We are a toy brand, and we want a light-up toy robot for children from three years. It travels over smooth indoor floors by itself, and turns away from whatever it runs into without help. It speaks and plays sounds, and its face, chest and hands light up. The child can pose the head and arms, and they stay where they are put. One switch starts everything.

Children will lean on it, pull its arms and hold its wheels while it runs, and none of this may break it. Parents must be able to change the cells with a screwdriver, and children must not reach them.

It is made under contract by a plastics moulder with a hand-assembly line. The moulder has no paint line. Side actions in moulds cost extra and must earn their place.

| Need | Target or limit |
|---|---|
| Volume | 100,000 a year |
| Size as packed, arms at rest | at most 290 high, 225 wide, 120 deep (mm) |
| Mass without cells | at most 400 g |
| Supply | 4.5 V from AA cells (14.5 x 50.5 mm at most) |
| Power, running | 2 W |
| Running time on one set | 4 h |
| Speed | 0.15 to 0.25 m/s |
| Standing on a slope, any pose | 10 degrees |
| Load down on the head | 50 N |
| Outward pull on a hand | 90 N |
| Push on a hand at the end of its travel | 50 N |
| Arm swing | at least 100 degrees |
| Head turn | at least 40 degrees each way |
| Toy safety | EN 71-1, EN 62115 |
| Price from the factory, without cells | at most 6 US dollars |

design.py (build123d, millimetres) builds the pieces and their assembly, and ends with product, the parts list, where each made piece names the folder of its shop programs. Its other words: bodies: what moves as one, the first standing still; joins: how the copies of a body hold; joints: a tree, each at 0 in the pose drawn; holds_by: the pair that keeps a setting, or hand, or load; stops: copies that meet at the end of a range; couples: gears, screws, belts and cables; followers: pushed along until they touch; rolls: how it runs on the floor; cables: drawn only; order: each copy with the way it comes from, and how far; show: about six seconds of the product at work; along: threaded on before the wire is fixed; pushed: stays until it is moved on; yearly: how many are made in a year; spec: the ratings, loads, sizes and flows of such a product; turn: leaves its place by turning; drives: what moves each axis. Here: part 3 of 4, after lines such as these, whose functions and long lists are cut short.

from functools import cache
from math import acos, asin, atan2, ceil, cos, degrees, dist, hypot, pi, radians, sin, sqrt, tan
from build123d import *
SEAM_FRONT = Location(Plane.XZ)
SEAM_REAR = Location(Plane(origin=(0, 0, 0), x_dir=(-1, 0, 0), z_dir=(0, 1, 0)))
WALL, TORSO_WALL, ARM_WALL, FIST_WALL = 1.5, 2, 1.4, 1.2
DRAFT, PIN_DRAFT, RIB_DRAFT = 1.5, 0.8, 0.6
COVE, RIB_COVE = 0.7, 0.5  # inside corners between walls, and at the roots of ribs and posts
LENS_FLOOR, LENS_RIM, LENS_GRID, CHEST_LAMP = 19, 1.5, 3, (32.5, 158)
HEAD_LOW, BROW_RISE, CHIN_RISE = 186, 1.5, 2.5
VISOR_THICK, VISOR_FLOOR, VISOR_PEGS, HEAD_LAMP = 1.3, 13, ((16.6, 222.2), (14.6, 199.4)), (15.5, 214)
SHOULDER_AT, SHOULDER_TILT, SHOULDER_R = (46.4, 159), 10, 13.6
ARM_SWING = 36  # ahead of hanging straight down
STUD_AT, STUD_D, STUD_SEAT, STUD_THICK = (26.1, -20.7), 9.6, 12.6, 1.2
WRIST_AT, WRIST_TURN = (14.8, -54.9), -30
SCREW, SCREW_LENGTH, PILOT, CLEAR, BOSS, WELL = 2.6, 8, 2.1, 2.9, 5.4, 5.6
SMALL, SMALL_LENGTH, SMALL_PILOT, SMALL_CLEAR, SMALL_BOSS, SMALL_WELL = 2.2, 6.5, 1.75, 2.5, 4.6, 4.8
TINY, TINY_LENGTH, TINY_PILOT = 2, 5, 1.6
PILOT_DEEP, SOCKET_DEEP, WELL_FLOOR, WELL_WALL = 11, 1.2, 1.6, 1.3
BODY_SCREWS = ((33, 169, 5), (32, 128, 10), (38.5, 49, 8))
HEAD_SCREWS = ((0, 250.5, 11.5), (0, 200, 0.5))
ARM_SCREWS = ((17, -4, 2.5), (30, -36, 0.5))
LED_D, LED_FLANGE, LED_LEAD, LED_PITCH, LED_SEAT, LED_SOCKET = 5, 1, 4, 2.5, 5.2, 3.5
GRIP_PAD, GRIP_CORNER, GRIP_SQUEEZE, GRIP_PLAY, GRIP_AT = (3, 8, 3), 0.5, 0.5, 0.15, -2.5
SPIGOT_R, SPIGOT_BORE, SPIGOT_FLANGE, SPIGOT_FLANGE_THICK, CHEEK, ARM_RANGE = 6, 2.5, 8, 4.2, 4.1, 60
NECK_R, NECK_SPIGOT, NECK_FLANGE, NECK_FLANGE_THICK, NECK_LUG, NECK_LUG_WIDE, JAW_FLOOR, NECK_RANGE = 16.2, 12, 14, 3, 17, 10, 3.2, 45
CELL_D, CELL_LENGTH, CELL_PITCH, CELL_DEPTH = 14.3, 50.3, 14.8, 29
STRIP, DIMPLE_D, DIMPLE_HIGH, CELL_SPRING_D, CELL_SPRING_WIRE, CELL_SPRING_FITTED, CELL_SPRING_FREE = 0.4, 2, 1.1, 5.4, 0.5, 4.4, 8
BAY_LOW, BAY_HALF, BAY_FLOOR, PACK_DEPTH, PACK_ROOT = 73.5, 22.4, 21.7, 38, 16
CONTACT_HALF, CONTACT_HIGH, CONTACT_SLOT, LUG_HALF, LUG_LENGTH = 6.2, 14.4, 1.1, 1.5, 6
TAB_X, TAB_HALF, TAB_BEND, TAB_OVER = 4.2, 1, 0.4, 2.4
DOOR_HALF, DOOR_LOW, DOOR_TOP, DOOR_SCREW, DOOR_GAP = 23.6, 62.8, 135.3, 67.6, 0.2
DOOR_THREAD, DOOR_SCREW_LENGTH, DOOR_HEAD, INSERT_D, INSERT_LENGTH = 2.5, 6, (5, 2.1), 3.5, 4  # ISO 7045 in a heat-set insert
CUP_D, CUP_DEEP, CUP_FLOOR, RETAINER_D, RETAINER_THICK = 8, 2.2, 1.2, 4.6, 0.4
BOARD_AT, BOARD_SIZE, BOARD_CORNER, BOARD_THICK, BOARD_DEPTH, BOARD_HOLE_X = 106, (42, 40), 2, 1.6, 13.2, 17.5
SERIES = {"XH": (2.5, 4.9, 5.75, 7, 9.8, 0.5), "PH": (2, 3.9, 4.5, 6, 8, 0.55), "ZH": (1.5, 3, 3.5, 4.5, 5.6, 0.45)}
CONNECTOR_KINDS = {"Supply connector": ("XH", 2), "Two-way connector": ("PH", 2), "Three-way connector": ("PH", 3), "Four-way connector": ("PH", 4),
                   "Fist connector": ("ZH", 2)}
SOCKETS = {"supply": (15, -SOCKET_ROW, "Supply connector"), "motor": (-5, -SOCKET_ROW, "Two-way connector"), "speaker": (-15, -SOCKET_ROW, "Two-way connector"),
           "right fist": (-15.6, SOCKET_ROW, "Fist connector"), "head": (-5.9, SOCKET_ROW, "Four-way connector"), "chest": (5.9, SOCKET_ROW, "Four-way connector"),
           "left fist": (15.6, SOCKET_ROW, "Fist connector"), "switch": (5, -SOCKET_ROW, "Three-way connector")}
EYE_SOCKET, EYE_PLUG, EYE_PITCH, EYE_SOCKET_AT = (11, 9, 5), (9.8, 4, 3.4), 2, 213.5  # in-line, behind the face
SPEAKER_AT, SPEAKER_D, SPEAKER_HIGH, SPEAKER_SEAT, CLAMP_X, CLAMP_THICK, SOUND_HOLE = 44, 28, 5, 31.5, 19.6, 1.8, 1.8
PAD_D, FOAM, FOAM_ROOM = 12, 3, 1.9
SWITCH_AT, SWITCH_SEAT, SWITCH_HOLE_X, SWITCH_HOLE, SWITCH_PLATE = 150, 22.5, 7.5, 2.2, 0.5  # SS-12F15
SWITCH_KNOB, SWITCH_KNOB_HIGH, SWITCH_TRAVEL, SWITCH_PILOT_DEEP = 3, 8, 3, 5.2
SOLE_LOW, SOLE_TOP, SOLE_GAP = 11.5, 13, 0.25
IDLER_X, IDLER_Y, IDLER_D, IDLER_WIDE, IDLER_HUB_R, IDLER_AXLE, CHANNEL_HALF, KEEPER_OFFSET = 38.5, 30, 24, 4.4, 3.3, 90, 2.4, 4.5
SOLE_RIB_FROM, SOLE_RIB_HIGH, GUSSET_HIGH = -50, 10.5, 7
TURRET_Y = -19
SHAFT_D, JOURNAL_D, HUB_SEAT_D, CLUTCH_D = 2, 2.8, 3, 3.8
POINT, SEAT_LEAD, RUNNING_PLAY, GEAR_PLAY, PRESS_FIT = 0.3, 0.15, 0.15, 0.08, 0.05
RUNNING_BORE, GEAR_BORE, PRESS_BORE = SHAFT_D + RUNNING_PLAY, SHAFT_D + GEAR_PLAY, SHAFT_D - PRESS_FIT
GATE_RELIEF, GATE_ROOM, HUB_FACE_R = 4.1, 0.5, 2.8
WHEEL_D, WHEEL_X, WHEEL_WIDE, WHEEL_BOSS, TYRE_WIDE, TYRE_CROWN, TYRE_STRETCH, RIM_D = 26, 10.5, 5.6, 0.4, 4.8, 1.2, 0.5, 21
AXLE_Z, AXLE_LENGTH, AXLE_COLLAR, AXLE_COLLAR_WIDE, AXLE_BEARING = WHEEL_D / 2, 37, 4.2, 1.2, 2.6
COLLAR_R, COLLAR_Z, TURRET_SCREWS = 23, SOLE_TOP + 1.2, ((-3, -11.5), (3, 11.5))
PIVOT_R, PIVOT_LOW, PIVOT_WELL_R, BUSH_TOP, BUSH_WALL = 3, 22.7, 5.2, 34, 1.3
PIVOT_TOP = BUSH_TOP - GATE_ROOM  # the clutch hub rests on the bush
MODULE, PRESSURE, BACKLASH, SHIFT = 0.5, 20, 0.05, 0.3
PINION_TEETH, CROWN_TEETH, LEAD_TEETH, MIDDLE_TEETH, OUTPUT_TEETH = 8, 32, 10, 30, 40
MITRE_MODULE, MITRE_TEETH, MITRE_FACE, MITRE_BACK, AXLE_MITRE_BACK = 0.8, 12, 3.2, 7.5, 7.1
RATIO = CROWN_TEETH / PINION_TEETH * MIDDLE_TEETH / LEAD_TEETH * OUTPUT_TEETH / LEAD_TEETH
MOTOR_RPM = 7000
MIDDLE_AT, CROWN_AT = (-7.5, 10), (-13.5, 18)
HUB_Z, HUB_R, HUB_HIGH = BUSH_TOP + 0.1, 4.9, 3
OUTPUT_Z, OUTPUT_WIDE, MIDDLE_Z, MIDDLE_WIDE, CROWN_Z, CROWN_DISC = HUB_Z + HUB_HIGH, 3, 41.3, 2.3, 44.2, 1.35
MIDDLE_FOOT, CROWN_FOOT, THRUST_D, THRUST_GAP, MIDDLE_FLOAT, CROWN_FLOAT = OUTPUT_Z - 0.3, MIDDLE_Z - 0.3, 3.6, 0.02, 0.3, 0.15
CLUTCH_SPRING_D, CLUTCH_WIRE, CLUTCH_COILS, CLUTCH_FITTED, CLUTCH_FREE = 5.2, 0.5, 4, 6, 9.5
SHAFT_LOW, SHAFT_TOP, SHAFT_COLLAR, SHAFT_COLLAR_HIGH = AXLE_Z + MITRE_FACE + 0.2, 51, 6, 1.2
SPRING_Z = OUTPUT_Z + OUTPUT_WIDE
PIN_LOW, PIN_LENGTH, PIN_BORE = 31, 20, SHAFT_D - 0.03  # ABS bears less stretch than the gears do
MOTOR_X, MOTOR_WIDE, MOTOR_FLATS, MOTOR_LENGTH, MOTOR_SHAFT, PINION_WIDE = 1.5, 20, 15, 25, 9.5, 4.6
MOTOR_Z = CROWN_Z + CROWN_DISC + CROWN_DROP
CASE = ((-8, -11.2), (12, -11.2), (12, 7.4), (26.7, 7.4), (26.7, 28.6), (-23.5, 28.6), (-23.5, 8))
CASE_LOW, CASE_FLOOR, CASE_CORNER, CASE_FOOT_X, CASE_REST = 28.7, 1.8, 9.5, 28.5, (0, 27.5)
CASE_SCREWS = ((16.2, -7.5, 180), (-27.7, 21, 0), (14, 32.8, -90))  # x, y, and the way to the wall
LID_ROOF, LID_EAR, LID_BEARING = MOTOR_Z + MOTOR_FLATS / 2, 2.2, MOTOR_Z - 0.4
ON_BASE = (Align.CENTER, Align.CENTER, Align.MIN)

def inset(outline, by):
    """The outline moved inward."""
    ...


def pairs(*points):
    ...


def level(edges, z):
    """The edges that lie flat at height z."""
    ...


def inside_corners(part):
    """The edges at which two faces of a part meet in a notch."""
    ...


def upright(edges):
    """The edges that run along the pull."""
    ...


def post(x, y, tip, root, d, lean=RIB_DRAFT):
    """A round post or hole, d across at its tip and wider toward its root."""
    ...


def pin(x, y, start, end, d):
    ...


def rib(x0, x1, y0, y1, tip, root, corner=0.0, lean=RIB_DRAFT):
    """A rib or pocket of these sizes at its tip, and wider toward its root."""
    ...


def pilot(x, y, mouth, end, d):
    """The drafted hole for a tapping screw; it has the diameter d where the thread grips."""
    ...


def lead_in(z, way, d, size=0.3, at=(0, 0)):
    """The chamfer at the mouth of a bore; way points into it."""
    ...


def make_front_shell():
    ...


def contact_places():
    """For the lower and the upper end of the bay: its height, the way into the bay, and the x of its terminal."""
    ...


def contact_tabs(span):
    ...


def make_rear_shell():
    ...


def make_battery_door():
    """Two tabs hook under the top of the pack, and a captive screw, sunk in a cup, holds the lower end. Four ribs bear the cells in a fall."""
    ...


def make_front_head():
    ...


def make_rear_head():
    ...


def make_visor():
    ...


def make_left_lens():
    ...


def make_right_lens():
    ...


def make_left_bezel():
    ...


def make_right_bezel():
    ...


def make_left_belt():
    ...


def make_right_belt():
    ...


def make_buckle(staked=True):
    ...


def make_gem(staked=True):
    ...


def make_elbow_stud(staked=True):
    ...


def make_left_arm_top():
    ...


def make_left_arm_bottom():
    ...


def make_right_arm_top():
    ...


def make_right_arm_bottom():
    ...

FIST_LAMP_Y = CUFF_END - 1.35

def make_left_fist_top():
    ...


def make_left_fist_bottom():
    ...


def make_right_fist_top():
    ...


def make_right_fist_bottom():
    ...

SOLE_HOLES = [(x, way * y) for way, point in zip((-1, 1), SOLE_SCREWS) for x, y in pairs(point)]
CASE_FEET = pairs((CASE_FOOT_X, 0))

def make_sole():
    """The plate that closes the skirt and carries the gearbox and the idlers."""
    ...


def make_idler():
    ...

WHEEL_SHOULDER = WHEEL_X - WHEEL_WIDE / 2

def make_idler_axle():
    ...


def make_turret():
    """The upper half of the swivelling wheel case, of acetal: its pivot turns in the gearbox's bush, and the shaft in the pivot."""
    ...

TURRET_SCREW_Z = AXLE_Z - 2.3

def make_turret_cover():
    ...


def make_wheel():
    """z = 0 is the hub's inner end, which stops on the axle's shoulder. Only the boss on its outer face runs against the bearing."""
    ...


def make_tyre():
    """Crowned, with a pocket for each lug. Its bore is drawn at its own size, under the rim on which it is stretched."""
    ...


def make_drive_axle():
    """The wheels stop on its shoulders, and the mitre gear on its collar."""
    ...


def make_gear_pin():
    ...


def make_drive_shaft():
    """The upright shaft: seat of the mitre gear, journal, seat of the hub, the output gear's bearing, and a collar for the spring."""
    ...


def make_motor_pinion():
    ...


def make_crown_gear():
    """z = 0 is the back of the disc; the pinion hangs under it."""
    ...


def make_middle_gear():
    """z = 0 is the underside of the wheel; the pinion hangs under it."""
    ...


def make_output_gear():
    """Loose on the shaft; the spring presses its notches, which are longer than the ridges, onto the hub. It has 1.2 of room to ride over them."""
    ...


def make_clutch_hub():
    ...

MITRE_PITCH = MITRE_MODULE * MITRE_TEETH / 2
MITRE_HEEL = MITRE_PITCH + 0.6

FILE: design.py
def mitre_blank():
    """The rim and the back cone to which the teeth are cut off."""
    with BuildPart() as blank:
        with BuildSketch(Plane.XZ):
            Polygon((0, 0), (MITRE_PITCH + 0.5, 0), (MITRE_PITCH + 0.5, MITRE_PITCH - 0.2), (MITRE_PITCH - 0.4, MITRE_HEEL), (0, MITRE_HEEL), align=None)
        revolve(axis=Axis.Z)
    return blank.part


def mitre_gear(seat, back, mouth, way):
    """The pitch cone's apex is the origin; the teeth are spherical involutes with a tooth on +x. The seat enters at the height mouth."""
    cone, slant = pi / 4, MITRE_PITCH / sin(pi / 4)
    base = asin(sin(cone) * cos(radians(PRESSURE)))
    root, tip = cone - atan2(1.2 * MITRE_MODULE, slant), cone + atan2(0.9 * MITRE_MODULE, slant)
    unwound = lambda g: acos(min(cos(g) / cos(base), 1)) / sin(base) - acos(min(tan(base) / tan(g), 1))
    half = lambda g: pi / (2 * MITRE_TEETH) - 1.6 * BACKLASH / MITRE_PITCH + unwound(cone) - unwound(g)

    def section(z):
        flank = [(z * tan(g) * cos(half(g)), z * tan(g) * sin(half(g))) for g in (root - 0.03, base, (2 * base + tip) / 3, tip)]
        with BuildSketch(Plane.XY.offset(z)) as tooth:
            with BuildLine():
                Line(*flank[:2])
                ThreePointArc(*flank[1:])
                mirror(about=Plane.XZ)
                for x, y in (flank[0], flank[-1]):
                    Line((x, y), (x, -y))
            make_face()
        return tooth.sketch.face()

    with BuildPart() as tooth:
        loft([section(MITRE_FACE), section(MITRE_HEEL)], ruled=True)
    with BuildPart() as gear:
        with Locations((0, 0, MITRE_FACE)):
            Cone(MITRE_FACE * tan(root), MITRE_HEEL * tan(root), MITRE_HEEL - MITRE_FACE, align=ON_BASE)
        with PolarLocations(0, MITRE_TEETH):
            add(tooth.part)
        add(mitre_blank(), mode=Mode.INTERSECT)
        add(post(0, 0, back, MITRE_HEEL, 5))
        Hole((seat - PRESS_FIT) / 2)
        add(lead_in(mouth, way, seat - PRESS_FIT, SEAT_LEAD), mode=Mode.SUBTRACT)
    return gear.part


def make_shaft_mitre_gear():
    return mitre_gear(SHAFT_D, MITRE_BACK, MITRE_BACK, -1)


def make_axle_mitre_gear():
    return mitre_gear(JOURNAL_D, AXLE_MITRE_BACK, MITRE_FACE, 1)


def coil(outer, wire, length):
    with BuildPart() as spring:
        Cylinder(outer / 2, length, align=ON_BASE)
        Hole(outer / 2 - wire)
    return spring.part


def make_clutch_spring():
    return coil(CLUTCH_SPRING_D, CLUTCH_WIRE, CLUTCH_FITTED)


# ---------------------------------------------------------------- Gearbox
MOTOR_Y, FLOOR_TOP, LID_TIP = CROWN_AT[1], CASE_LOW + CASE_FLOOR, 0.8
CRADLE_X = (MOTOR_X + 12.5, MOTOR_X + 19.5)


def case_wall(grow, start, end, taper):
    """The gearbox's outline, moved out by grow and extruded from start to end."""
    with BuildPart() as part:
        with BuildSketch(Plane.XY.offset(start)) as plan:
            Polygon(*(corner[:2] for corner in inset(CASE, -grow)), align=None)
            corners = plan.vertices()
            fillet(corners.filter_by(lambda v: v.Y < 0 or v.X < 0), CASE_CORNER + grow)
            fillet(plan.vertices().filter_by(lambda v: v.X > MOTOR_LENGTH), 1 + grow)
            fillet(plan.vertices().sort_by_distance((*CASE[2], start))[0], COVE + WALL + 0.2 - grow)
        extrude(amount=end - start)
        draft(part.faces().filter_by(Axis.Z, reverse=True), Plane.XY.offset(start), taper)
    return part.part


def ear_of(x, y, way, root, tip, d):
    """A boss that is tied to the gearbox's wall."""
    return Pos(x, y) * Rot(0, 0, way) * rib(-d / 2, 5.2, -d / 2, d / 2, tip, root, 2)


def motor_seats():
    """Half-round seats for the motor's nose and its end cap."""
    axis = lambda x: Plane((x, MOTOR_Y, MOTOR_Z), z_dir=(1, 0, 0))
    return [Solid.make_cylinder(3.02, 3, axis(MOTOR_X - 2.5)), Solid.make_cylinder(5.05, 5, axis(MOTOR_X + MOTOR_LENGTH - 1))]


def gear_pins():
    return (MIDDLE_AT, CROWN_AT)


def case_pockets():
    """What is formed from below: the hollows of the ears, and the bush's bore, which tapers like the pivot."""
    bore = post(0, 0, PIVOT_LOW, BUSH_TOP, 2 * PIVOT_R + RUNNING_PLAY, -RIB_DRAFT).fuse(lead_in(PIVOT_LOW, 1, 2 * PIVOT_R + RUNNING_PLAY, 0.2))
    return [*(post(x, y, MOTOR_Z - 8.4, CASE_LOW, 2.3) for x, y, _ in CASE_SCREWS), bore]


def make_gearbox():
    slope = (MOTOR_Z - CASE_LOW) * tan(radians(RIB_DRAFT))
    with BuildPart() as case:
        add(case_wall(WALL + slope, CASE_LOW, MOTOR_Z, RIB_DRAFT))
        add([ear_of(x, y, way, CASE_LOW, MOTOR_Z, SMALL_BOSS) for x, y, way in CASE_SCREWS])
        fillet(inside_corners(case.part), COVE)
        with BuildSketch(Plane.XY.offset(CASE_LOW)):
            SlotCenterToCenter(2 * CASE_FOOT_X, 8)
        extrude(amount=CASE_FLOOR + 0.4)
        add(rib(3.5 - CASE_FOOT_X, CASE_FOOT_X - 3.5, -0.7, 0.7, FLOOR_TOP + GUSSET_HIGH, FLOOR_TOP))
        add([pin(x, y, MOTOR_Z, MOTOR_Z + LID_TIP, SMALL_BOSS - 1) for x, y, _ in CASE_SCREWS])
        add(case_wall(-0.1, FLOOR_TOP, MOTOR_Z, -RIB_DRAFT), mode=Mode.SUBTRACT)
        # The bush for the turret, above and below the floor; the posts of the gear pins, each with a thrust face; the motor's cradle
        add([post(0, 0, end, root, 2 * (PIVOT_R + BUSH_WALL) + RUNNING_PLAY) for end, root in ((BUSH_TOP, FLOOR_TOP), (PIVOT_LOW, CASE_LOW))])
        for (x, y), foot in zip(gear_pins(), (MIDDLE_FOOT, CROWN_FOOT)):
            add([post(x, y, foot - 0.6, FLOOR_TOP, SMALL_BOSS), pin(x, y, foot - 0.6, foot - THRUST_GAP, THRUST_D)])
            add([pin(x, y, PIN_LOW, foot, PIN_BORE), lead_in(foot, -1, PIN_BORE, SEAT_LEAD, (x, y))], mode=Mode.SUBTRACT)
        add(rib(MOTOR_X - 1.4, MOTOR_X - 0.1, MOTOR_Y - 4.4, CASE[4][1] + 0.5, MOTOR_Z, FLOOR_TOP))
        add([rib(x - 0.5, x + 0.5, CASE[3][1] - 0.5, CASE[4][1] + 0.5, MOTOR_Z - MOTOR_FLATS / 2, FLOOR_TOP) for x in CRADLE_X])
        corners = inside_corners(case.part)
        fillet(level(corners, FLOOR_TOP) + level(corners, CASE_LOW) + upright(corners).filter_by(lambda edge: edge.length > GUSSET_HIGH + 3), COVE)
        add(motor_seats(), mode=Mode.SUBTRACT)
        add([pilot(x, y, MOTOR_Z + LID_TIP, MOTOR_Z - 7, SMALL_PILOT) for x, y, _ in CASE_SCREWS], mode=Mode.SUBTRACT)
        add(case_pockets(), mode=Mode.SUBTRACT)
        add([pin(x, y, CASE_LOW, MOTOR_Z, CLEAR) for x, y in CASE_FEET], mode=Mode.SUBTRACT)
    return case.part


MOTOR_TAGS = [(MOTOR_X + MOTOR_LENGTH - 2, MOTOR_Y + y) for y in (-3.5, 3.5)]


def lid_pockets():
    """The bearings are cored out from above."""
    return [post(x, y, PIN_LOW + PIN_LENGTH + 1.6, LID_ROOF + 2, 2.2) for x, y in (*gear_pins(), (0, 0))]


def make_gearbox_lid():
    with BuildPart() as lid:
        add(case_wall(WALL, MOTOR_Z, LID_ROOF + WALL, RIB_DRAFT))
        fillet(level(lid.edges(), LID_ROOF + WALL), COVE + WALL)
        add([ear_of(x, y, way, MOTOR_Z, MOTOR_Z + LID_EAR, SMALL_BOSS + 1.4) for x, y, way in CASE_SCREWS])
        add(case_wall(0.1, MOTOR_Z, LID_ROOF, RIB_DRAFT), mode=Mode.SUBTRACT)
        # Bosses for the pins and the shaft; the crown's keeps it down, and a finger the middle gear
        add([post(*at, LID_BEARING, LID_ROOF, d) for at, d in ((MIDDLE_AT, SMALL_BOSS), (CROWN_AT, 2 * HUB_FACE_R + 0.4), ((0, 0), SMALL_BOSS))])
        fillet(level(inside_corners(lid.part), LID_ROOF), COVE)
        add(post(MIDDLE_AT[0] + 1.8, MIDDLE_AT[1] - 2.4, MIDDLE_Z + MIDDLE_WIDE + MIDDLE_FLOAT, LID_ROOF, 2))
        add(pin(*CROWN_AT, LID_BEARING, LID_BEARING + GATE_ROOM, GATE_RELIEF), mode=Mode.SUBTRACT)
        for at, mouth, bore in ((MIDDLE_AT, LID_BEARING, GEAR_BORE), (CROWN_AT, LID_BEARING + GATE_ROOM, GEAR_BORE), ((0, 0), LID_BEARING, RUNNING_BORE)):
            add([pin(*at, mouth, PIN_LOW + PIN_LENGTH + 0.3, bore), lead_in(mouth, 1, bore, at=at)], mode=Mode.SUBTRACT)
        add(lid_pockets(), mode=Mode.SUBTRACT)
        add(rib(MOTOR_X - 1.4, MOTOR_X - 0.1, MOTOR_Y - 4.4, CASE[4][1] + 0.5, MOTOR_Z, LID_ROOF))
        add(motor_seats(), mode=Mode.SUBTRACT)
        for x, y, _ in CASE_SCREWS:
            add([pin(x, y, MOTOR_Z, MOTOR_Z + LID_TIP, SMALL_BOSS - 0.8), pin(x, y, MOTOR_Z, LID_ROOF, SMALL_CLEAR)], mode=Mode.SUBTRACT)
        # The window for the motor's tags takes the cove away where the end cap lies
        with Locations((MOTOR_TAGS[0][0], MOTOR_Y, LID_ROOF - COVE)):
            Box(4, 14, WALL + COVE, align=ON_BASE, mode=Mode.SUBTRACT)
    return lid.part


def make_motor():
    """The can, nose, end cap and tags of a 130 motor; the shaft is along +z from the front face."""
    with BuildPart() as motor:
        with BuildSketch():
            Circle(MOTOR_WIDE / 2)
            Rectangle(MOTOR_WIDE, MOTOR_FLATS, mode=Mode.INTERSECT)
        extrude(amount=-MOTOR_LENGTH)
        add([pin(0, 0, 0, 1.6, 6), pin(0, 0, -MOTOR_LENGTH, -MOTOR_LENGTH - 2, 10)])
        with Locations([(y - MOTOR_Y, MOTOR_FLATS / 2, MOTOR_X - x) for x, y in MOTOR_TAGS]):
            Box(2, 3.4, 0.4, align=(Align.CENTER, Align.MIN, Align.CENTER))
        add(pin(0, 0, 2, -MOTOR_LENGTH, SHAFT_D + 0.08), mode=Mode.SUBTRACT)
    return motor.part


def make_motor_shaft():
    with BuildPart() as shaft:
        add(pin(0, 0, 0.1 - MOTOR_LENGTH, MOTOR_SHAFT, SHAFT_D))
    return shaft.part


# ---------------------------------------------------------------- Electrics
TAB_STRAIGHT = WALL - TAB_BEND
TAB_LENGTH = TAB_STRAIGHT + pi / 2 * (TAB_BEND + STRIP / 2) + TAB_OVER


def contact_outline(span, lug, tab=TAB_LENGTH):
    """A plate over one cell or two, with two tabs through the bay's floor; y runs from the floor toward the door."""
    half, x = span / 2 + CONTACT_HALF, contact_tabs(span)[1]
    edge = [(x - TAB_HALF, 0), (x - TAB_HALF, -tab), (x + TAB_HALF, -tab), (x + TAB_HALF, 0), (half, 0), (half, CONTACT_HIGH - 0.6), (half - 0.6, CONTACT_HIGH)]
    foot = [(-LUG_HALF, 0), (-LUG_HALF, 0.6 - LUG_LENGTH), (0.6 - LUG_HALF, -LUG_LENGTH), (LUG_HALF - 0.6, -LUG_LENGTH), (LUG_HALF, 0.6 - LUG_LENGTH), (LUG_HALF, 0)]
    return edge + [(-x, y) for x, y in reversed(edge)] + (foot if lug else [])


DIMPLE_Y, LUG_HOLE, LUG_HOLE_Y = CELL_DEPTH - BAY_FLOOR, 1.2, 1.6 - LUG_LENGTH


def bent_tab():
    """The end of a tab, bent over behind the bay's floor once the plate is in."""
    with BuildPart() as part:
        with BuildSketch(Plane.YZ):
            with Locations((-TAB_STRAIGHT, STRIP + TAB_BEND)):
                Circle(TAB_BEND + STRIP)
                Circle(TAB_BEND, mode=Mode.SUBTRACT)
                Rectangle(2, 2, align=Align.MAX, mode=Mode.INTERSECT)
            with Locations((-WALL, STRIP + TAB_BEND)):
                Rectangle(STRIP, TAB_OVER, align=(Align.MAX, Align.MIN))
        extrude(amount=TAB_HALF, both=True)
    return part.part


def contact(span, lug, bent=True):
    """A dimple faces each cell: it meets the plus pole, or centres the spring at the minus pole."""
    with BuildPart() as part:
        with BuildSketch():
            Polygon(*contact_outline(span, lug, TAB_STRAIGHT if bent else TAB_LENGTH), align=None)
            if lug:
                with Locations((0, LUG_HOLE_Y)):
                    Circle(LUG_HOLE / 2, mode=Mode.SUBTRACT)
        extrude(amount=STRIP)
        if bent:
            with Locations([(x, 0) for x in contact_tabs(span)]):
                add(bent_tab())
        for z, mode in ((STRIP, Mode.ADD), (0, Mode.SUBTRACT)):
            with Locations([(x, DIMPLE_Y, z) for x in sorted({-span / 2, span / 2})]):
                Cone(DIMPLE_D / 2 + DIMPLE_HIGH, DIMPLE_D / 2, DIMPLE_HIGH, align=ON_BASE, mode=mode)
    return part.part


def make_bridge_contact():
    return contact(CELL_PITCH, False)


def make_terminal():
    return contact(0, True)


def make_cell_spring():
    return coil(CELL_SPRING_D, CELL_SPRING_WIRE, CELL_SPRING_FITTED)


def make_cell():
    with BuildPart() as cell:
        Cylinder(CELL_D / 2, CELL_LENGTH - 1.2, align=ON_BASE)
        chamfer(cell.edges().filter_by(GeomType.CIRCLE), 0.4)
        Cylinder(2.55, CELL_LENGTH, align=ON_BASE)
    return cell.part


def make_board():
    with BuildPart() as board:
        with BuildSketch():
            RectangleRounded(*BOARD_SIZE, BOARD_CORNER)
            with Locations(pairs((BOARD_HOLE_X, 0))):
                Circle(SMALL_CLEAR / 2, mode=Mode.SUBTRACT)
        extrude(amount=BOARD_THICK)
    return board.part


def connector(series, ways):
    """A JST socket with its keyed plug in it."""
    pitch, ends, deep, high, mated, offset = SERIES[series]
    long = pitch * (ways - 1) + ends
    with BuildPart() as part:
        with Locations((0, -offset)):
            Box(long, deep, high, align=ON_BASE)
            with Locations((0, 0, high)):
                Box(long - 0.1, deep - 1.1, mated - high, align=ON_BASE)
            with Locations((0, deep / 2 - 0.2, 2)):
                Box(1.2, 1, mated - 2, align=ON_BASE)
    return part.part


def make_eye_connector():
    """An in-line socket of 2 mm pitch; it lies on z = 0, and its keyed plug comes from +y."""
    with BuildPart() as part:
        Box(*EYE_SOCKET, align=ON_BASE)
        with Locations((0, EYE_SOCKET[1] / 2, EYE_SOCKET[2] / 2)):
            Box(*EYE_PLUG, align=(Align.CENTER, Align.MIN, Align.CENTER))
            Box(1.2, EYE_PLUG[1], EYE_SOCKET[2] / 2, align=(Align.CENTER, Align.MIN, Align.MIN))
    return part.part


SPEAKER_TAGS = [(x, 10.5) for x in (-3, 3)]


def make_speaker():
    """The rim lies on z = 0 and the magnet points to -z."""
    with BuildPart() as speaker:
        add([pin(0, 0, 0, -2, SPEAKER_D), pin(0, 0, -2, -SPEAKER_HIGH, 14)])
        with Locations((0, 0, -1.2)):
            Cone(6, SPEAKER_D / 2 - 1.6, 1.2, align=ON_BASE, mode=Mode.SUBTRACT)
        with Locations([(x, y, -2.4) for x, y in SPEAKER_TAGS]):
            Box(2, 2.5, 0.8)
    return speaker.part

def make_speaker_clamp():
    """A bar over the magnet, with a stiffening rib; z = 0 bears on the foam pad."""
    with BuildPart() as clamp:
        with BuildSketch():
            SlotCenterToCenter(2 * CLAMP_X, 7)
            Circle(6)
            with Locations(pairs((CLAMP_X, 0))):
                Circle(SMALL_CLEAR / 2, mode=Mode.SUBTRACT)
        extrude(amount=CLAMP_THICK)
        add(rib(3.5 - CLAMP_X, CLAMP_X - 3.5, -0.6, 0.6, CLAMP_THICK + 2, CLAMP_THICK, lean=1))
    return clamp.part


SWITCH_PINS = (-3, 0, 3)


def make_switch():
    """A panel slide switch, SS-12F15G8; z = 0 is the face of its plate."""
    with BuildPart() as switch:
        with BuildSketch():
            Rectangle(2 * SWITCH_HOLE_X + 4.6, 5.8)
            with Locations(pairs((SWITCH_HOLE_X, 0))):
                Circle(SWITCH_HOLE / 2, mode=Mode.SUBTRACT)
        extrude(amount=-SWITCH_PLATE)
        with Locations((0, 0, -2.7)):
            Box(10.4, 5.8, 5.4)
        with Locations([(x, 0, -7) for x in SWITCH_PINS]):
            Box(0.5, 1.6, 3.4)
        Box(SWITCH_KNOB + SWITCH_TRAVEL, SWITCH_KNOB + 0.1, 7, mode=Mode.SUBTRACT)
    return switch.part


def make_switch_knob():
    with BuildPart() as slider:
        with Locations((0, 0, -3.45)):
            Box(SWITCH_KNOB, SWITCH_KNOB, SWITCH_KNOB_HIGH + 3.45, align=ON_BASE)
        chamfer(slider.faces().sort_by(Axis.Z)[-1].edges(), 0.4)
    return slider.part


def make_lamp():
    with BuildPart() as lamp:
        add([pin(0, 0, 0, LED_FLANGE, LED_D + 0.8), pin(0, 0, 0, 8.6, LED_D)])
        fillet(lamp.edges().sort_by(Axis.Z)[-1], LED_D / 2 - 0.05)
        with Locations([(x, 0, -LED_LEAD) for x in (-LED_PITCH / 2, LED_PITCH / 2)]):
            Box(0.5, 0.5, LED_LEAD, align=ON_BASE)
    return lamp.part


def disc(outer, bore, thick):
    with BuildPart() as part:
        Cylinder(outer / 2, thick, align=ON_BASE)
        if bore:
            Hole(bore / 2)
    return part.part


def make_friction_pad():
    """Self-adhesive; z = 0 bears on the spigot."""
    with BuildPart() as pad:
        with BuildSketch():
            RectangleRounded(*GRIP_PAD[:2], GRIP_CORNER)
        extrude(amount=GRIP_PAD[2])
    return pad.part


def make_speaker_pad():
    return disc(PAD_D, 0, FOAM)


def make_retainer():
    """It grips the thread of the door's screw, which so stays in the door."""
    return disc(RETAINER_D, DOOR_THREAD, RETAINER_THICK)


def make_door_insert():
    with BuildPart() as insert:
        add(pin(0, 0, 0, -INSERT_LENGTH, INSERT_D))
        Hole(DOOR_THREAD / 2)
    return insert.part


def cross_recess(d, high):
    with BuildPart() as cross:
        with Locations((0, 0, high)):
            with PolarLocations(0, 2, angular_range=180):
                Box(0.9 * d, 0.2 * d, 0.8 * d)
    return cross.part


def make_door_screw():
    head, high = DOOR_HEAD
    with BuildPart() as screw:
        add([pin(0, 0, 0, high, head), pin(0, 0, 0, -DOOR_SCREW_LENGTH, DOOR_THREAD)])
        fillet(screw.edges().sort_by(Axis.Z)[-1], 1.1)
        chamfer(screw.edges().sort_by(Axis.Z)[0], 0.3)
        add(cross_recess(DOOR_THREAD, high), mode=Mode.SUBTRACT)
    return screw.part


def tapping_screw(d, length):
    head, high = 0.95 * d, 0.83 * d
    with BuildPart() as screw:
        with BuildSketch(Plane.XZ):
            Polygon((0, -length), (0.1 * d, -length), (d / 2, 0.8 * d - length), (d / 2, 0), (head, 0), (head, 0.48 * d), (0.66 * head, high), (0, high), align=None)
        revolve(axis=Axis.Z)
        add(cross_recess(d, high), mode=Mode.SUBTRACT)
    return screw.part


# ---------------------------------------------------------------- Places
FLIP = Rot(180, 0, 0)
FOAM_SUNK = (FOAM - FOAM_ROOM) / 2  # foam is drawn at its free thickness, so far into each face that it presses on
DRIVE = Pos(0, TURRET_Y)
ON_AXLE = DRIVE * Pos(0, 0, AXLE_Z) * Rot(0, 90, 0)
ON_MOTOR = DRIVE * Location(Plane((MOTOR_X, MOTOR_Y, MOTOR_Z), x_dir=(0, -1, 0), z_dir=(-1, 0, 0)))
ON_IDLERS = Pos(0, IDLER_Y, IDLER_D / 2) * Rot(0, 90, 0)
ON_BOARD = SEAM_FRONT * Pos(0, BOARD_AT, -BOARD_DEPTH)
ON_SWITCH = SEAM_REAR * Pos(0, SWITCH_AT, SWITCH_SEAT)
ON_SPEAKER = SEAM_REAR * Pos(0, SPEAKER_AT, SPEAKER_SEAT)
ON_CLAMP = ON_SPEAKER * Pos(0, 0, -SPEAKER_HIGH - FOAM_ROOM) * FLIP
ON_DOOR_SCREW = SEAM_REAR * Pos(0, DOOR_SCREW, PACK_DEPTH - CUP_DEEP)
ARMS = {way: SEAM_FRONT * Pos(way * SHOULDER_AT[0], SHOULDER_AT[1]) * Rot(0, 0, way * SHOULDER_TILT) * Rot(-ARM_SWING, 0, 0) for way in (1, -1)}
FISTS = {way: ARMS[way] * Pos(way * WRIST_AT[0], WRIST_AT[1]) * Rot(0, 0, way * WRIST_TURN) for way in (1, -1)}
CHEST_LAMPS = [SEAM_FRONT * Pos(x, y, LENS_FLOOR - WALL - LED_FLANGE) for x, y in pairs(CHEST_LAMP)]
HEAD_LAMPS = [SEAM_FRONT * Pos(x, y, VISOR_FLOOR - WALL - LED_FLANGE) for x, y in pairs(HEAD_LAMP)]
FIST_LAMPS = [FISTS[way] * Pos(0, FIST_LAMP_Y) * Rot(90, 0, 0) for way in (1, -1)]
ON_EYE_SOCKET = SEAM_FRONT * Pos(0, EYE_SOCKET_AT, VISOR_FLOOR - WALL) * Rot(0, 180, 0)
GRIP_PADS = [*(seam * Pos(way * SHOULDER_AT[0], SHOULDER_AT[1]) * Rot(0, 0, way * SHOULDER_TILT) * Pos(way * GRIP_AT, 0, SPIGOT_R - GRIP_SQUEEZE)
               for seam in (SEAM_FRONT, SEAM_REAR) for way in (1, -1)),
             *(seam * Pos(0, HEAD_LOW + JAW_FLOOR / 2, NECK_SPIGOT - GRIP_SQUEEZE) * Rot(0, 0, 90) for seam in (SEAM_FRONT, SEAM_REAR))]
PLUGS = {name: ON_BOARD * Pos(x, y, BOARD_THICK) for name, (x, y, _) in SOCKETS.items()}


def in_bay(x, top):
    """A place on the bay's lower or upper end wall: z points into the bay, y toward the door."""
    y, way, _ = contact_places()[top]
    return SEAM_REAR * Location(Plane((x, y, BAY_FLOOR), x_dir=(-way, 0, 0), z_dir=(0, way, 0)))


# The minus end of each cell stands on a spring: the outer cells point up, the middle one down
MINUS_ENDS = [in_bay(x, top) * Pos(0, DIMPLE_Y, STRIP) for x, top in ((CELL_PITCH, 0), (0, 1), (-CELL_PITCH, 0))]
TERMINALS = [in_bay(contact_places()[top][2], top) for top in (0, 1)]
BRIDGES = [in_bay(-contact_places()[top][2] / 2, top) for top in (0, 1)]


def meshed(start, end, turn, teeth, other):
    """How far a gear at end is turned to mesh with one at start."""
    way = degrees(atan2(end[1] - start[1], end[0] - start[0]))
    return way + 180 + 180 / other - (turn - way) * teeth / other


MIDDLE_TURN = meshed(CROWN_AT, MIDDLE_AT, 0, LEAD_TEETH, MIDDLE_TEETH)
OUTPUT_TURN = meshed(MIDDLE_AT, (0, 0), MIDDLE_TURN, LEAD_TEETH, OUTPUT_TEETH)

if __name__ == "__main__":
    screw, small_screw, tiny_screw = tapping_screw(SCREW, SCREW_LENGTH), tapping_screw(SMALL, SMALL_LENGTH), tapping_screw(TINY, TINY_LENGTH)
    lamp, cell, cell_spring, stud = make_lamp(), make_cell(), make_cell_spring(), make_elbow_stud()
    wheel, tyre, idler, gear_pin = make_wheel(), make_tyre(), make_idler(), make_gear_pin()
    terminal, bridge, friction_pad = make_terminal(), make_bridge_contact(), make_friction_pad()
    plugs = {kind: connector(*size) for kind, size in CONNECTOR_KINDS.items()}
    wheels = [ON_AXLE * turn * Pos(0, 0, WHEEL_SHOULDER) for turn in (Rot(), FLIP)]
    assembly = Compound(children=[
        SEAM_REAR * make_rear_shell(),  # Rear shell-1
        SEAM_FRONT * make_front_shell(),  # Front shell-1
        SEAM_FRONT * make_left_lens(),  # Left lens-1
        SEAM_FRONT * make_right_lens(),  # Right lens-1
        SEAM_FRONT * make_left_bezel(),  # Left bezel-1
        SEAM_FRONT * make_right_bezel(),  # Right bezel-1
        SEAM_FRONT * make_left_belt(),  # Left waist trim-1
        SEAM_FRONT * make_right_belt(),  # Right waist trim-1
        SEAM_FRONT * make_buckle(),  # Buckle-1
        SEAM_REAR * make_battery_door(),  # Battery door-1
        SEAM_FRONT * make_front_head(),  # Front head shell-1
        SEAM_REAR * make_rear_head(),  # Rear head shell-1
        SEAM_FRONT * make_visor(),  # Visor-1
        SEAM_FRONT * make_gem(),  # Forehead gem-1
        ON_EYE_SOCKET * make_eye_connector(),  # Eye connector-1
        ARMS[1] * make_left_arm_top(),  # Left arm top-1
        ARMS[1] * make_left_arm_bottom(),  # Left arm bottom-1
        ARMS[-1] * make_right_arm_top(),  # Right arm top-1
        ARMS[-1] * make_right_arm_bottom(),  # Right arm bottom-1
        FISTS[1] * make_left_fist_top(),  # Left fist top-1
        FISTS[1] * make_left_fist_bottom(),  # Left fist bottom-1
        FISTS[-1] * make_right_fist_top(),  # Right fist top-1
        FISTS[-1] * make_right_fist_bottom(),  # Right fist bottom-1
        *[ARMS[way] * Pos(way * STUD_AT[0], STUD_AT[1], STUD_SEAT) * stud for way in (1, -1)],  # Elbow stud
        *[place * friction_pad for place in GRIP_PADS],  # Friction pad
        Location() * make_sole(),  # Sole-1
        ON_IDLERS * Pos(0, 0, -IDLER_AXLE / 2) * make_idler_axle(),  # Idler axle-1
        *[ON_IDLERS * Pos(0, 0, x - IDLER_WIDE / 2) * idler for x in (IDLER_X, -IDLER_X)],  # Idler wheel
        DRIVE * make_gearbox(),  # Gearbox-1
        DRIVE * make_gearbox_lid(),  # Gearbox lid-1
        ON_MOTOR * make_motor(),  # Motor-1
        ON_MOTOR * make_motor_shaft(),  # Motor shaft-1
        ON_MOTOR * Pos(0, 0, MOTOR_SHAFT - PINION_WIDE) * make_motor_pinion(),  # Motor pinion-1
        DRIVE * Pos(*CROWN_AT, CROWN_Z) * make_crown_gear(),  # Crown gear-1
        DRIVE * Pos(*MIDDLE_AT, MIDDLE_Z) * Rot(0, 0, MIDDLE_TURN) * make_middle_gear(),  # Middle gear-1
        *[DRIVE * Pos(x, y, PIN_LOW) * gear_pin for x, y in gear_pins()],  # Gear pin
        DRIVE * Pos(0, 0, OUTPUT_Z) * Rot(0, 0, OUTPUT_TURN) * make_output_gear(),  # Output gear-1
        DRIVE * Pos(0, 0, HUB_Z) * Rot(0, 0, OUTPUT_TURN) * make_clutch_hub(),  # Clutch hub-1
        DRIVE * Pos(0, 0, SPRING_Z) * make_clutch_spring(),  # Clutch spring-1
        DRIVE * Pos(0, 0, SHAFT_LOW) * make_drive_shaft(),  # Drive shaft-1
        DRIVE * Pos(0, 0, AXLE_Z) * make_shaft_mitre_gear(),  # Shaft mitre gear-1
        ON_AXLE * Rot(0, 0, 180 / MITRE_TEETH) * make_axle_mitre_gear(),  # Axle mitre gear-1
        DRIVE * make_turret(),  # Turret-1
        DRIVE * make_turret_cover(),  # Turret cover-1
        ON_AXLE * Pos(0, 0, -AXLE_LENGTH / 2) * make_drive_axle(),  # Drive axle-1
        *[place * wheel for place in wheels],  # Drive wheel
        *[place * Pos(0, 0, (WHEEL_WIDE - TYRE_WIDE) / 2) * tyre for place in wheels],  # Tyre
        *[place * terminal for place in TERMINALS],  # Terminal
        *[place * bridge for place in BRIDGES],  # Bridge contact
        *[place * cell_spring for place in MINUS_ENDS],  # Cell spring
        *[place * Pos(0, 0, CELL_SPRING_FITTED) * cell for place in MINUS_ENDS],  # Cell
        ON_BOARD * make_board(),  # Board-1
        PLUGS["supply"] * plugs["Supply connector"],  # Supply connector-1
        *[PLUGS[name] * plugs["Two-way connector"] for name in ("motor", "speaker")],  # Two-way connector
        PLUGS["switch"] * plugs["Three-way connector"],  # Three-way connector-1
        *[PLUGS[name] * plugs["Four-way connector"] for name in ("head", "chest")],  # Four-way connector
        *[PLUGS[name] * plugs["Fist connector"] for name in ("right fist", "left fist")],  # Fist connector
        ON_SPEAKER * make_speaker(),  # Speaker-1
        ON_CLAMP * Pos(0, 0, FOAM_SUNK - FOAM) * make_speaker_pad(),  # Speaker pad-1
        ON_CLAMP * make_speaker_clamp(),  # Speaker clamp-1
        ON_SWITCH * make_switch(),  # Switch-1
        ON_SWITCH * Pos(SWITCH_TRAVEL / 2, 0) * make_switch_knob(),  # Switch knob-1
        *[place * lamp for place in CHEST_LAMPS],  # Chest LED
        *[place * lamp for place in HEAD_LAMPS],  # Eye LED
        *[place * lamp for place in FIST_LAMPS],  # Fist LED
        *[SEAM_REAR * Pos(x, y, WELL_FLOOR - end) * screw for x, y, end in pairs(*BODY_SCREWS)],  # Body screw
        *[SEAM_REAR * Pos(x, y, WELL_FLOOR - end) * screw for x, y, end in HEAD_SCREWS],  # Head screw
        *[ARMS[way] * Pos(way * x, y, end - WELL_FLOOR) * FLIP * screw for way in (1, -1) for x, y, end in ARM_SCREWS],  # Arm screw
        *[DRIVE * Pos(x, y, FLOOR_TOP + 0.4) * screw for x, y in CASE_FEET],  # Gearbox screw
        *[DRIVE * Pos(x, y, MOTOR_Z + LID_EAR) * small_screw for x, y, _ in CASE_SCREWS],  # Lid screw
        *[DRIVE * Pos(x, y, TURRET_SCREW_Z) * FLIP * small_screw for x, y in TURRET_SCREWS],  # Turret screw
        *[Pos(x, y, SOLE_LOW) * FLIP * small_screw for x, y in SOLE_HOLES],  # Sole screw
        *[ON_BOARD * Pos(x, y, BOARD_THICK) * small_screw for x, y in pairs((BOARD_HOLE_X, 0))],  # Board screw
        *[ON_CLAMP * Pos(x, y, CLAMP_THICK) * small_screw for x, y in pairs((CLAMP_X, 0))],  # Clamp screw
        *[ON_SWITCH * Pos(x, y, -SWITCH_PLATE) * FLIP * tiny_screw for x, y in pairs((SWITCH_HOLE_X, 0))],  # Switch screw
        ON_DOOR_SCREW * make_door_screw(),  # Door screw-1
        ON_DOOR_SCREW * Pos(0, 0, -CUP_FLOOR - RETAINER_THICK) * make_retainer(),  # Retaining washer-1
        ON_DOOR_SCREW * Pos(0, 0, -CUP_FLOOR - RETAINER_THICK) * make_door_insert(),  # Door insert-1
    ])


# ---------------------------------------------------------------- Product
def spot(place, x=0.0, y=0.0, z=0.0):
    return [round(v, 2) for v in (place * Pos(x, y, z)).position]


def way_of(place, x, y, z):
    return [round(v, 5) for v in (place * Pos(x, y, z)).position - place.position]


def copies(name, *numbers):
    return [f"{name}-{n}" for n in numbers]


def made(name, material, finish, **more):
    return {name: {"folder": name.lower().replace(" ", "_"), "material": material, "finish": finish, **more}}


WHITE, BLACK, BLUE, CLEAR_BLUE, NATURAL = "#efeef8 plastic", "#121216 plastic", "#1f55c4 plastic", "#0a62f0 clear plastic", "#f4f1e6 plastic"
MOTOR_UNIT, SWITCH_UNIT = "brushed DC motor size 130 with knurled shaft, 4.5 V 1 W", "slide switch SS-12F15G8, 50 V 0.5 A"
pieces = {}
for name in ("Front shell", "Rear shell", "Battery door", "Front head shell", "Rear head shell", "Left arm top", "Left arm bottom", "Right arm top",
             "Right arm bottom", "Sole", "Speaker clamp"):
    pieces |= made(name, "ABS", WHITE)
# Lenses, fists and visor are of the clear grade, MABS
for name in ("Left fist top", "Left fist bottom", "Right fist top", "Right fist bottom"):
    pieces |= made(name, "ABS", CLEAR_BLUE)
for name in ("Left lens", "Right lens", "Visor"):
    pieces |= made(name, "ABS", CLEAR_BLUE, set=True)
for name in ("Left bezel", "Right bezel", "Left waist trim", "Right waist trim", "Buckle", "Forehead gem", "Elbow stud"):
    pieces |= made(name, "ABS", BLACK, set=True)
for name in ("Turret", "Drive wheel"):
    pieces |= made(name, "acetal (POM)", BLUE)
for name in ("Gearbox", "Gearbox lid"):
    pieces |= made(name, "ABS", NATURAL)
for name in ("Crown gear", "Output gear", "Axle mitre gear", "Idler wheel"):
    pieces |= made(name, "acetal (POM)", NATURAL)
for name in ("Motor pinion", "Middle gear", "Clutch hub", "Shaft mitre gear"):
    pieces |= made(name, "PA6", NATURAL)
for name in ("Drive shaft", "Drive axle", "Idler axle", "Gear pin"):
    pieces |= made(name, "cold-heading steel C10C", "nickel steel")
for name in ("Terminal", "Bridge contact"):
    pieces |= made(name, "steel DC01", "nickel steel", set=True)
pieces |= made("Speaker pad", "foam", "black foam") | made("Friction pad", "rubber", "black rubber")
pieces |= made("Turret cover", "ABS", BLUE) | made("Tyre", "TPE", "#16306e plastic") | made("Board", "FR4", "green plastic")
pieces |= made("Clutch spring", "spring steel", "steel") | made("Cell spring", "spring steel", "nickel steel")
pieces |= {name: {"bought": f"TAPPING {SCREW}x{SCREW_LENGTH}"} for name in ("Body screw", "Head screw", "Arm screw", "Gearbox screw")}
pieces |= {name: {"bought": f"TAPPING {SMALL}x{SMALL_LENGTH}"}
           for name in ("Lid screw", "Turret screw", "Sole screw", "Board screw", "Clamp screw")}
pieces |= {name: {"bought": f"LED {LED_D}", "finish": "clear"} for name in ("Chest LED", "Eye LED", "Fist LED")}
pieces |= {
    "Switch screw": {"bought": f"TAPPING {TINY}x{TINY_LENGTH}"},
    "Door screw": {"bought": f"ISO7045 M{DOOR_THREAD}x{DOOR_SCREW_LENGTH}"},
    "Door insert": {"bought": f"INSERT M{DOOR_THREAD}x{INSERT_LENGTH}"},
    "Retaining washer": {"bought": f"nylon retaining washer for an M{DOOR_THREAD} screw", "material": "PA6", "finish": NATURAL, "grams": 0.01},
    "Cell": {"bought": "CELL AA"},
    "Motor": {"bought": MOTOR_UNIT, "material": "steel", "finish": "zinc steel", "grams": 16.6},
    "Motor shaft": {"bought": MOTOR_UNIT, "material": "steel", "finish": "steel", "grams": 0.9},
    "Switch": {"bought": SWITCH_UNIT, "material": "steel", "finish": "zinc steel", "grams": 0.9},
    "Switch knob": {"bought": SWITCH_UNIT, "material": "acetal (POM)", "finish": BLACK, "grams": 0.2},
    "Speaker": {"bought": f"speaker {SPEAKER_D} mm, 32 ohm 0.5 W", "material": "steel", "finish": "zinc steel", "grams": 5},
    # Each socket and the plug in it are one piece here; only the socket is soldered to the board
    "Supply connector": {"bought": "JST XH 2-way socket and plug, 3 A", "material": "PA6", "finish": NATURAL, "grams": 0.4},
    "Two-way connector": {"bought": "JST PH 2-way socket and plug, 2 A", "material": "PA6", "finish": NATURAL, "grams": 0.2},
    "Three-way connector": {"bought": "JST PH 3-way socket and plug, 2 A", "material": "PA6", "finish": NATURAL, "grams": 0.3},
    "Four-way connector": {"bought": "JST PH 4-way socket and plug, 2 A", "material": "PA6", "finish": NATURAL, "grams": 0.4},
    "Fist connector": {"bought": "JST ZH 2-way socket and plug, 1 A", "material": "PA6", "finish": NATURAL, "grams": 0.1},
    "Eye connector": {"bought": "4-way in-line socket and plug, 2 mm pitch, 2 A", "material": "PA6", "finish": NATURAL, "grams": 0.5},
}


def arm_copies(name, n):
    return [f"{name} arm top-1", f"{name} arm bottom-1", f"{name} fist top-1", f"{name} fist bottom-1", f"Elbow stud-{n}", f"Fist LED-{n}",
            *copies("Arm screw", 2 * n - 1, 2 * n)]


def arm_steps(name, n, way):
    """Each fist closes round its lamp, and the arm round the fist."""
    up, down = way_of(ARMS[way], 0, 0, 1), way_of(ARMS[way], 0, 0, -1)
    return [
        {"group": f"{name} fist", "steps": [{"put": [f"{name} fist bottom-1"]}, {"put": [f"Fist LED-{n}"], "from": up, "travel": 25},
                                            {"put": [f"{name} fist top-1"], "from": up, "travel": 25}]},
        {"group": f"{name} arm", "steps": [
            {"put": [f"{name} arm top-1"]}, {"put": [f"Elbow stud-{n}"], "from": up, "travel": 20}, {"put": [f"@{name} fist"], "from": down, "travel": 35},
            {"put": [f"{name} arm bottom-1"], "from": down, "travel": 35}, {"put": copies("Arm screw", 2 * n - 1, 2 * n), "from": down, "travel": 30}]}]


def hinge(name, on, at, axis, **more):
    return {"name": name, "type": "hinge", "on": on, "moves": name, "at": at, "axis": axis, **more}


def wire(colour, *points):
    """A 30 AWG lead through points of (body, place) or, in the body, places."""
    return {"d": 0.9, "finish": f"{colour} plastic", "through": [list(p) if isinstance(p[0], str) else ["body", list(p)] for p in points]}


def from_plug(name, pole):
    """A lead leaves its plug straight, then turns toward its load."""
    series, ways = CONNECTOR_KINDS[SOCKETS[name][2]]
    pitch, *_, mated, offset = SERIES[series]
    return [spot(PLUGS[name], pitch * (pole - (ways - 1) / 2), -offset, mated + out) for out in (0, 3.5)]


def to_lamp(body, place, pole):
    x = LED_PITCH * (pole - 0.5)
    return [(body, spot(place, x, 0, -LED_LEAD - 3.5)), (body, spot(place, x, 0, -LED_LEAD))]


# One rail: three AA cells, 4.5 V, into J1 and straight through a 0.75 A resettable fuse; it takes 0.4 A running and 0.9 A as the motor starts.
# The slide switch (J8) is the only stop, and is off as drawn. It carries 0.5 mA: the gate of Q6, which cuts the whole rail, whatever the controller does.
# J2 takes the motor (Q1), J3 the speaker (Q2, from the voice chip); J4 the right fist, J5 the eyes, J6 the chest and J7 the left fist (Q3 and Q4; 10 mA an LED).
# The supply's plug and the switch's each fit one socket only. Motor and speaker, the two fists, and eyes and chest are pairs with one plug and one pin-out.
# A jam ahead of the clutch, or tired cells, can stall the motor: the controller reads its current across R12, and stops it after two seconds.
# The chest's leads lie in a loop, so that they are plugged in with the front shell held off. The eyes' leads hang out of the neck until the face is plugged to them.
MOTOR_LOOP = ((-3, -8, 84), (7, -12, 77), (19, -7, 72))
CHEST_LOOP = ((7, -17, 112), (16, -19, 106), (23, -19, 120), (21.5, -17, 147), (22, -10, 158))
HEAD_LOOP = ((7.4, 2, 210), (7.4, 10, 224), (5, 6, 236))
minus_lug, plus_lug = (spot(place, 0, LUG_HOLE_Y - 1, STRIP / 2) for place in TERMINALS)
cables = [
    wire("red", *from_plug("supply", 0), (17, -6, 95), (24, -1, 104), (24.5, 5, 120), (20, 9, 130), (15.5, 13, 130), plus_lug),
    wire("black", *from_plug("supply", 1), (14, -5, 84), (4, 2, 79), (-11, 9, 74.5), (-14.5, 13, 73.8), minus_lug),
]
for pole, colour in enumerate(("red", "black")):
    apart = 1.2 * (2 * pole - 1)
    tag = spot(ON_SWITCH, SWITCH_PINS[1 - pole], 0, -8.7)
    cables.append(wire("white", *from_plug("switch", pole), (4 + apart, -7, 96), (apart, -10, 112), (apart / 2, -9, 134), (tag[0], 4, 148), tag))
    tag = spot(DRIVE, *MOTOR_TAGS[pole], MOTOR_Z + MOTOR_FLATS / 2 + 3.4)
    cables.append(wire(colour, *from_plug("motor", pole), *((x, y + apart, z) for x, y, z in MOTOR_LOOP), (tag[0], tag[1], tag[2] + 6), tag))
    tag = spot(ON_SPEAKER, *SPEAKER_TAGS[1 - pole], -2.8)
    cables.append(wire("yellow", *from_plug("speaker", pole), (apart - 15, -5, 84), (apart - 12, 1, 72), (2 * apart - 5, 15, 62), (tag[0], tag[1] - 5, tag[2]), tag))
    for k, (name, way) in enumerate((("left", 1), ("right", -1))):
        first, arm = 2 * (1 - k) + pole, f"{name} shoulder"
        x, across = way * 7.4 + apart / 2, EYE_PITCH * (1.5 - first)
        plug, socket = ([("neck", spot(ON_EYE_SOCKET, across, y, EYE_SOCKET[2] / 2)) for y in ys]
                        for ys in ((EYE_SOCKET[1] / 2 + EYE_PLUG[1] + 5, EYE_SOCKET[1] / 2 + EYE_PLUG[1]), (-EYE_SOCKET[1] / 2, -EYE_SOCKET[1] / 2 - 2)))
        cables.append(wire(colour, *from_plug("head", first), (2 * first - 9, -5, 128), (2 * first - 8, -5, 150), (x * 0.7, -5, 168), (x, -2, 184),
                           ("neck", [x, -1, 196]), *(("neck", [way * u + apart * 0.7, v, w]) for u, v, w in HEAD_LOOP), ("neck", [-across, -4, 235]), *plug))
        cables.append(wire(colour, *socket, ("neck", [way * 7, -5 + apart / 2, 205]), ("neck", [way * 13 + apart, 0, 209]), *to_lamp("neck", HEAD_LAMPS[k], pole)))
        cables.append(wire(colour, *from_plug("chest", first), (3 + 2 * first + 2 * way, -8, 119),
                           *((way * x, y + apart, z) for x, y, z in CHEST_LOOP), (way * 27 + apart * 0.9, -5.6 + way * apart * 0.6, 159), *to_lamp("body", CHEST_LAMPS[k], pole)))
        z = apart / 2
        cables.append(wire(colour, *from_plug(f"{name} fist", pole), (way * 18 + apart * 0.6, -6, 127), (way * 22 + apart * 0.6, -7, 142), (way * 28, -3, 152 + apart),
                           spot(ARMS[way], -way * 12, 0, z), *((arm, spot(ARMS[way], way * u, v, z)) for u, v in ((-2, 0), (5, -2), (10.5, -10), (20, -17), (23.5, -27))),
                           (arm, spot(FISTS[way], -3 * way, 17, z)), *to_lamp(arm, FIST_LAMPS[k], pole)))

UP, DOWN, AHEAD, BEHIND, LEFT, RIGHT = [0, 0, 1], [0, 0, -1], [0, -1, 0], [0, 1, 0], [1, 0, 0], [-1, 0, 0]
SIDES = (("Left", 1, 1), ("Right", 2, -1))
CHEST_TRIM = ["Left lens-1", "Right lens-1", "Left bezel-1", "Right bezel-1", "Left waist trim-1", "Right waist trim-1", "Buckle-1"]
CONNECTORS = ["Supply connector-1", *copies("Two-way connector", 1, 2), "Three-way connector-1", *copies("Four-way connector", 1, 2), *copies("Fist connector", 1, 2)]

product = {
    "name": "T12 light-up toy robot",
    "yearly": 100000,
    "pieces": pieces,
    "bodies": {
        "body": ["Rear shell-1"],
        "neck": ["Front head shell-1", "Rear head shell-1", "Visor-1", "Forehead gem-1", "Eye connector-1", *copies("Eye LED", 1, 2), *copies("Head screw", 1, 2),
                 *copies("Friction pad", 5, 6)],
        "left shoulder": arm_copies("Left", 1),
        "right shoulder": arm_copies("Right", 2),
        "turret": ["Turret-1", "Turret cover-1", *copies("Turret screw", 1, 2)],
        "axle": ["Drive axle-1", "Axle mitre gear-1", *copies("Drive wheel", 1, 2), *copies("Tyre", 1, 2)],
        # The output gear turns with the shaft until the clutch lets go; then it rides over the hub's ramps
        "shaft": ["Drive shaft-1", "Shaft mitre gear-1", "Clutch hub-1", "Output gear-1", "Clutch spring-1"],
        "middle gear": ["Middle gear-1"],
        "crown gear": ["Crown gear-1"],
        "rotor": ["Motor shaft-1", "Motor pinion-1"],
        "left idler": ["Idler wheel-1"],
        "right idler": ["Idler wheel-2"],
        "switch": ["Switch knob-1"],
    },
    "joins": [
        *([name, "Front shell-1", "stake"] for name in CHEST_TRIM),
        *([name, "Front head shell-1", "stake"] for name in ("Visor-1", "Forehead gem-1")),
        *([f"Elbow stud-{n}", f"{name} arm top-1", "stake"] for name, n, _ in SIDES),
        # The plates' tabs are bent over, not upset
        *([name, "Rear shell-1", "stake"] for name in (*copies("Terminal", 1, 2), *copies("Bridge contact", 1, 2))),
        *([f"{name} fist top-1", f"{name} fist bottom-1", "glue"] for name, _, _ in SIDES),
        *([name, "Front shell-1", "glue"] for name in copies("Chest LED", 1, 2)),
        *([name, "Front head shell-1", "glue"] for name in (*copies("Eye LED", 1, 2), "Eye connector-1")),
        *([f"Friction pad-{n}", f"{shell} shell-1", "glue"] for n, shell in enumerate(("Front", "Front", "Rear", "Rear", "Front head", "Rear head"), 1)),
        ["Speaker pad-1", "Speaker clamp-1", "glue"],
        ["Door insert-1", "Rear shell-1", "press"],
        # The tyres are stretched over the lugs of their rims
        *([f"Tyre-{n}", f"Drive wheel-{n}", "press"] for n in (1, 2)),
        # Wheels, gears and hub are pressed onto knurls
        *([name, "Drive axle-1", "press"] for name in ("Axle mitre gear-1", *copies("Drive wheel", 1, 2))),
        *([name, "Drive shaft-1", "press"] for name in ("Shaft mitre gear-1", "Clutch hub-1")),
        ["Motor pinion-1", "Motor shaft-1", "press"],
        # The gear pins are pressed to the bottom of their holes
        *([name, "Gearbox-1", "press"] for name in copies("Gear pin", 1, 2)),
        ["Cell spring-1", "Terminal-1", "solder"], ["Cell spring-2", "Bridge contact-2", "solder"], ["Cell spring-3", "Bridge contact-1", "solder"],
        *([name, "Board-1", "solder"] for name in CONNECTORS),
    ],
    "joints": [
        hinge("turret", "body", spot(DRIVE, z=PIVOT_TOP - 3), UP),
        hinge("axle", "turret", spot(ON_AXLE), LEFT),
        hinge("shaft", "body", spot(DRIVE, z=OUTPUT_Z), UP),
        hinge("middle gear", "body", spot(DRIVE, *MIDDLE_AT, MIDDLE_Z), UP),
        hinge("crown gear", "body", spot(DRIVE, *CROWN_AT, CROWN_Z), UP),
        hinge("rotor", "body", spot(ON_MOTOR), LEFT),
        hinge("left idler", "body", spot(ON_IDLERS, z=IDLER_X), LEFT),
        hinge("right idler", "body", spot(ON_IDLERS, z=-IDLER_X), LEFT),
        *(hinge(f"{name.lower()} shoulder", "body", spot(ARMS[way]), way_of(ARMS[way], -1, 0, 0), range=[-ARM_RANGE, ARM_RANGE],
                holds_by=[f"Friction pad-{n}", f"{name} arm top-1"]) for name, n, way in SIDES),
        hinge("neck", "body", [0, 0, HEAD_LOW], UP, range=[-NECK_RANGE, NECK_RANGE], holds_by=["Friction pad-5", "Front shell-1"]),
        {"name": "switch", "type": "slide", "on": "body", "moves": "switch", "at": spot(ON_SWITCH), "axis": LEFT, "range": [0, SWITCH_TRAVEL],
         "holds_by": ["Switch knob-1", "Switch-1"]},
    ],
    "stops": [
        *({"joint": f"{name.lower()} shoulder", "at": at, "between": [f"{name} arm {half}-1", shell]} for name, _, _ in SIDES
          for at, half, shell in ((ARM_RANGE, "top", "Front shell-1"), (-ARM_RANGE, "bottom", "Rear shell-1"))),
        *({"joint": "neck", "at": at, "between": ["Rear head shell-1", "Rear shell-1"]} for at in (-NECK_RANGE, NECK_RANGE)),
        *({"joint": "switch", "at": at, "between": ["Switch knob-1", "Switch-1"]} for at in (0, SWITCH_TRAVEL)),
    ],
    "couples": [
        {"follows": "middle gear", "drive": "shaft", "ratio": -OUTPUT_TEETH / LEAD_TEETH, "between": ["Middle gear-1", "Output gear-1"]},
        {"follows": "crown gear", "drive": "middle gear", "ratio": -MIDDLE_TEETH / LEAD_TEETH, "between": ["Crown gear-1", "Middle gear-1"]},
        {"follows": "rotor", "drive": "crown gear", "ratio": CROWN_TEETH / PINION_TEETH, "between": ["Motor pinion-1", "Crown gear-1"]},
    ],
    # The mitre gears are a differential: the shaft's turn drives the wheels 1 to 1 or, when these are held up, swings the turret round.
    "followers": [{"joint": "axle", "between": ["Axle mitre gear-1", "Shaft mitre gear-1"], "pushed": True}],
    # 0.45 mN m at the motor, through 48 to 1 at 70% in greased holes; it stalls at 67 mN m on fresh cells and at 48 on half-used ones.
    # The swing at a wall takes 15 to 25 for a moment, by the floor's grip; the peak is where the clutch slips
    "drives": [{"joint": "shaft", "by": ["Motor-1", "Motor shaft-1"], "rated": 0.015, "peak": 0.039, "speed": round(6 * MOTOR_RPM / RATIO)}],
    "rolls": {"along": AHEAD, "wheels": [["axle", "Tyre-1", "Tyre-2"], ["left idler", "Idler wheel-1"], ["right idler", "Idler wheel-2"]], "driven_by": "axle"},
    "cables": cables,
    "order": [
        *({"group": f"wheel {n}", "steps": [{"put": [f"Drive wheel-{n}"]}, {"put": [f"Tyre-{n}"], "from": way, "travel": 10}]} for n, way in ((1, RIGHT), (2, LEFT))),
        {"group": "wheels", "steps": [{"put": ["Drive axle-1"]}, {"put": ["Axle mitre gear-1"], "from": LEFT, "travel": 20},
                                      {"put": ["@wheel 1"], "from": LEFT, "travel": 20}, {"put": ["@wheel 2"], "from": RIGHT, "travel": 20}]},
        {"group": "clutch", "steps": [{"put": ["Drive shaft-1"]}, *({"put": [name], "from": DOWN, "travel": 35} for name in ("Clutch spring-1", "Output gear-1", "Clutch hub-1"))]},
        {"group": "motor", "steps": [{"put": ["Motor-1", "Motor shaft-1"]}, {"put": ["Motor pinion-1"], "from": RIGHT, "travel": 10}]},
        {"group": "drive", "steps": [
            {"put": ["Gearbox-1"]}, {"put": copies("Gear pin", 1, 2), "from": UP, "travel": 25},
            {"put": ["Turret-1"], "from": DOWN, "travel": 20}, {"put": ["@clutch"], "from": UP, "travel": 40},
            {"put": ["Shaft mitre gear-1"], "from": DOWN, "travel": 20}, {"put": ["@wheels"], "from": DOWN, "travel": 25},
            {"put": ["Turret cover-1"], "from": DOWN, "travel": 20}, {"put": copies("Turret screw", 1, 2), "from": DOWN, "travel": 20},
            *({"put": [name], "from": UP, "travel": 30} for name in ("Middle gear-1", "Crown gear-1", "@motor", "Gearbox lid-1")),
            {"put": copies("Lid screw", 1, 2, 3), "from": UP, "travel": 20}]},
        {"group": "idlers", "steps": [{"put": ["Idler axle-1"]}, {"put": ["Idler wheel-1"], "from": LEFT, "travel": 15}, {"put": ["Idler wheel-2"], "from": RIGHT, "travel": 15}]},
        {"group": "sole", "steps": [{"put": ["Sole-1"]}, {"put": ["@idlers"], "from": UP, "travel": 30}, {"put": ["@drive"], "from": UP, "travel": 30},
                                    {"put": copies("Gearbox screw", 1, 2), "from": UP, "travel": 40}]},
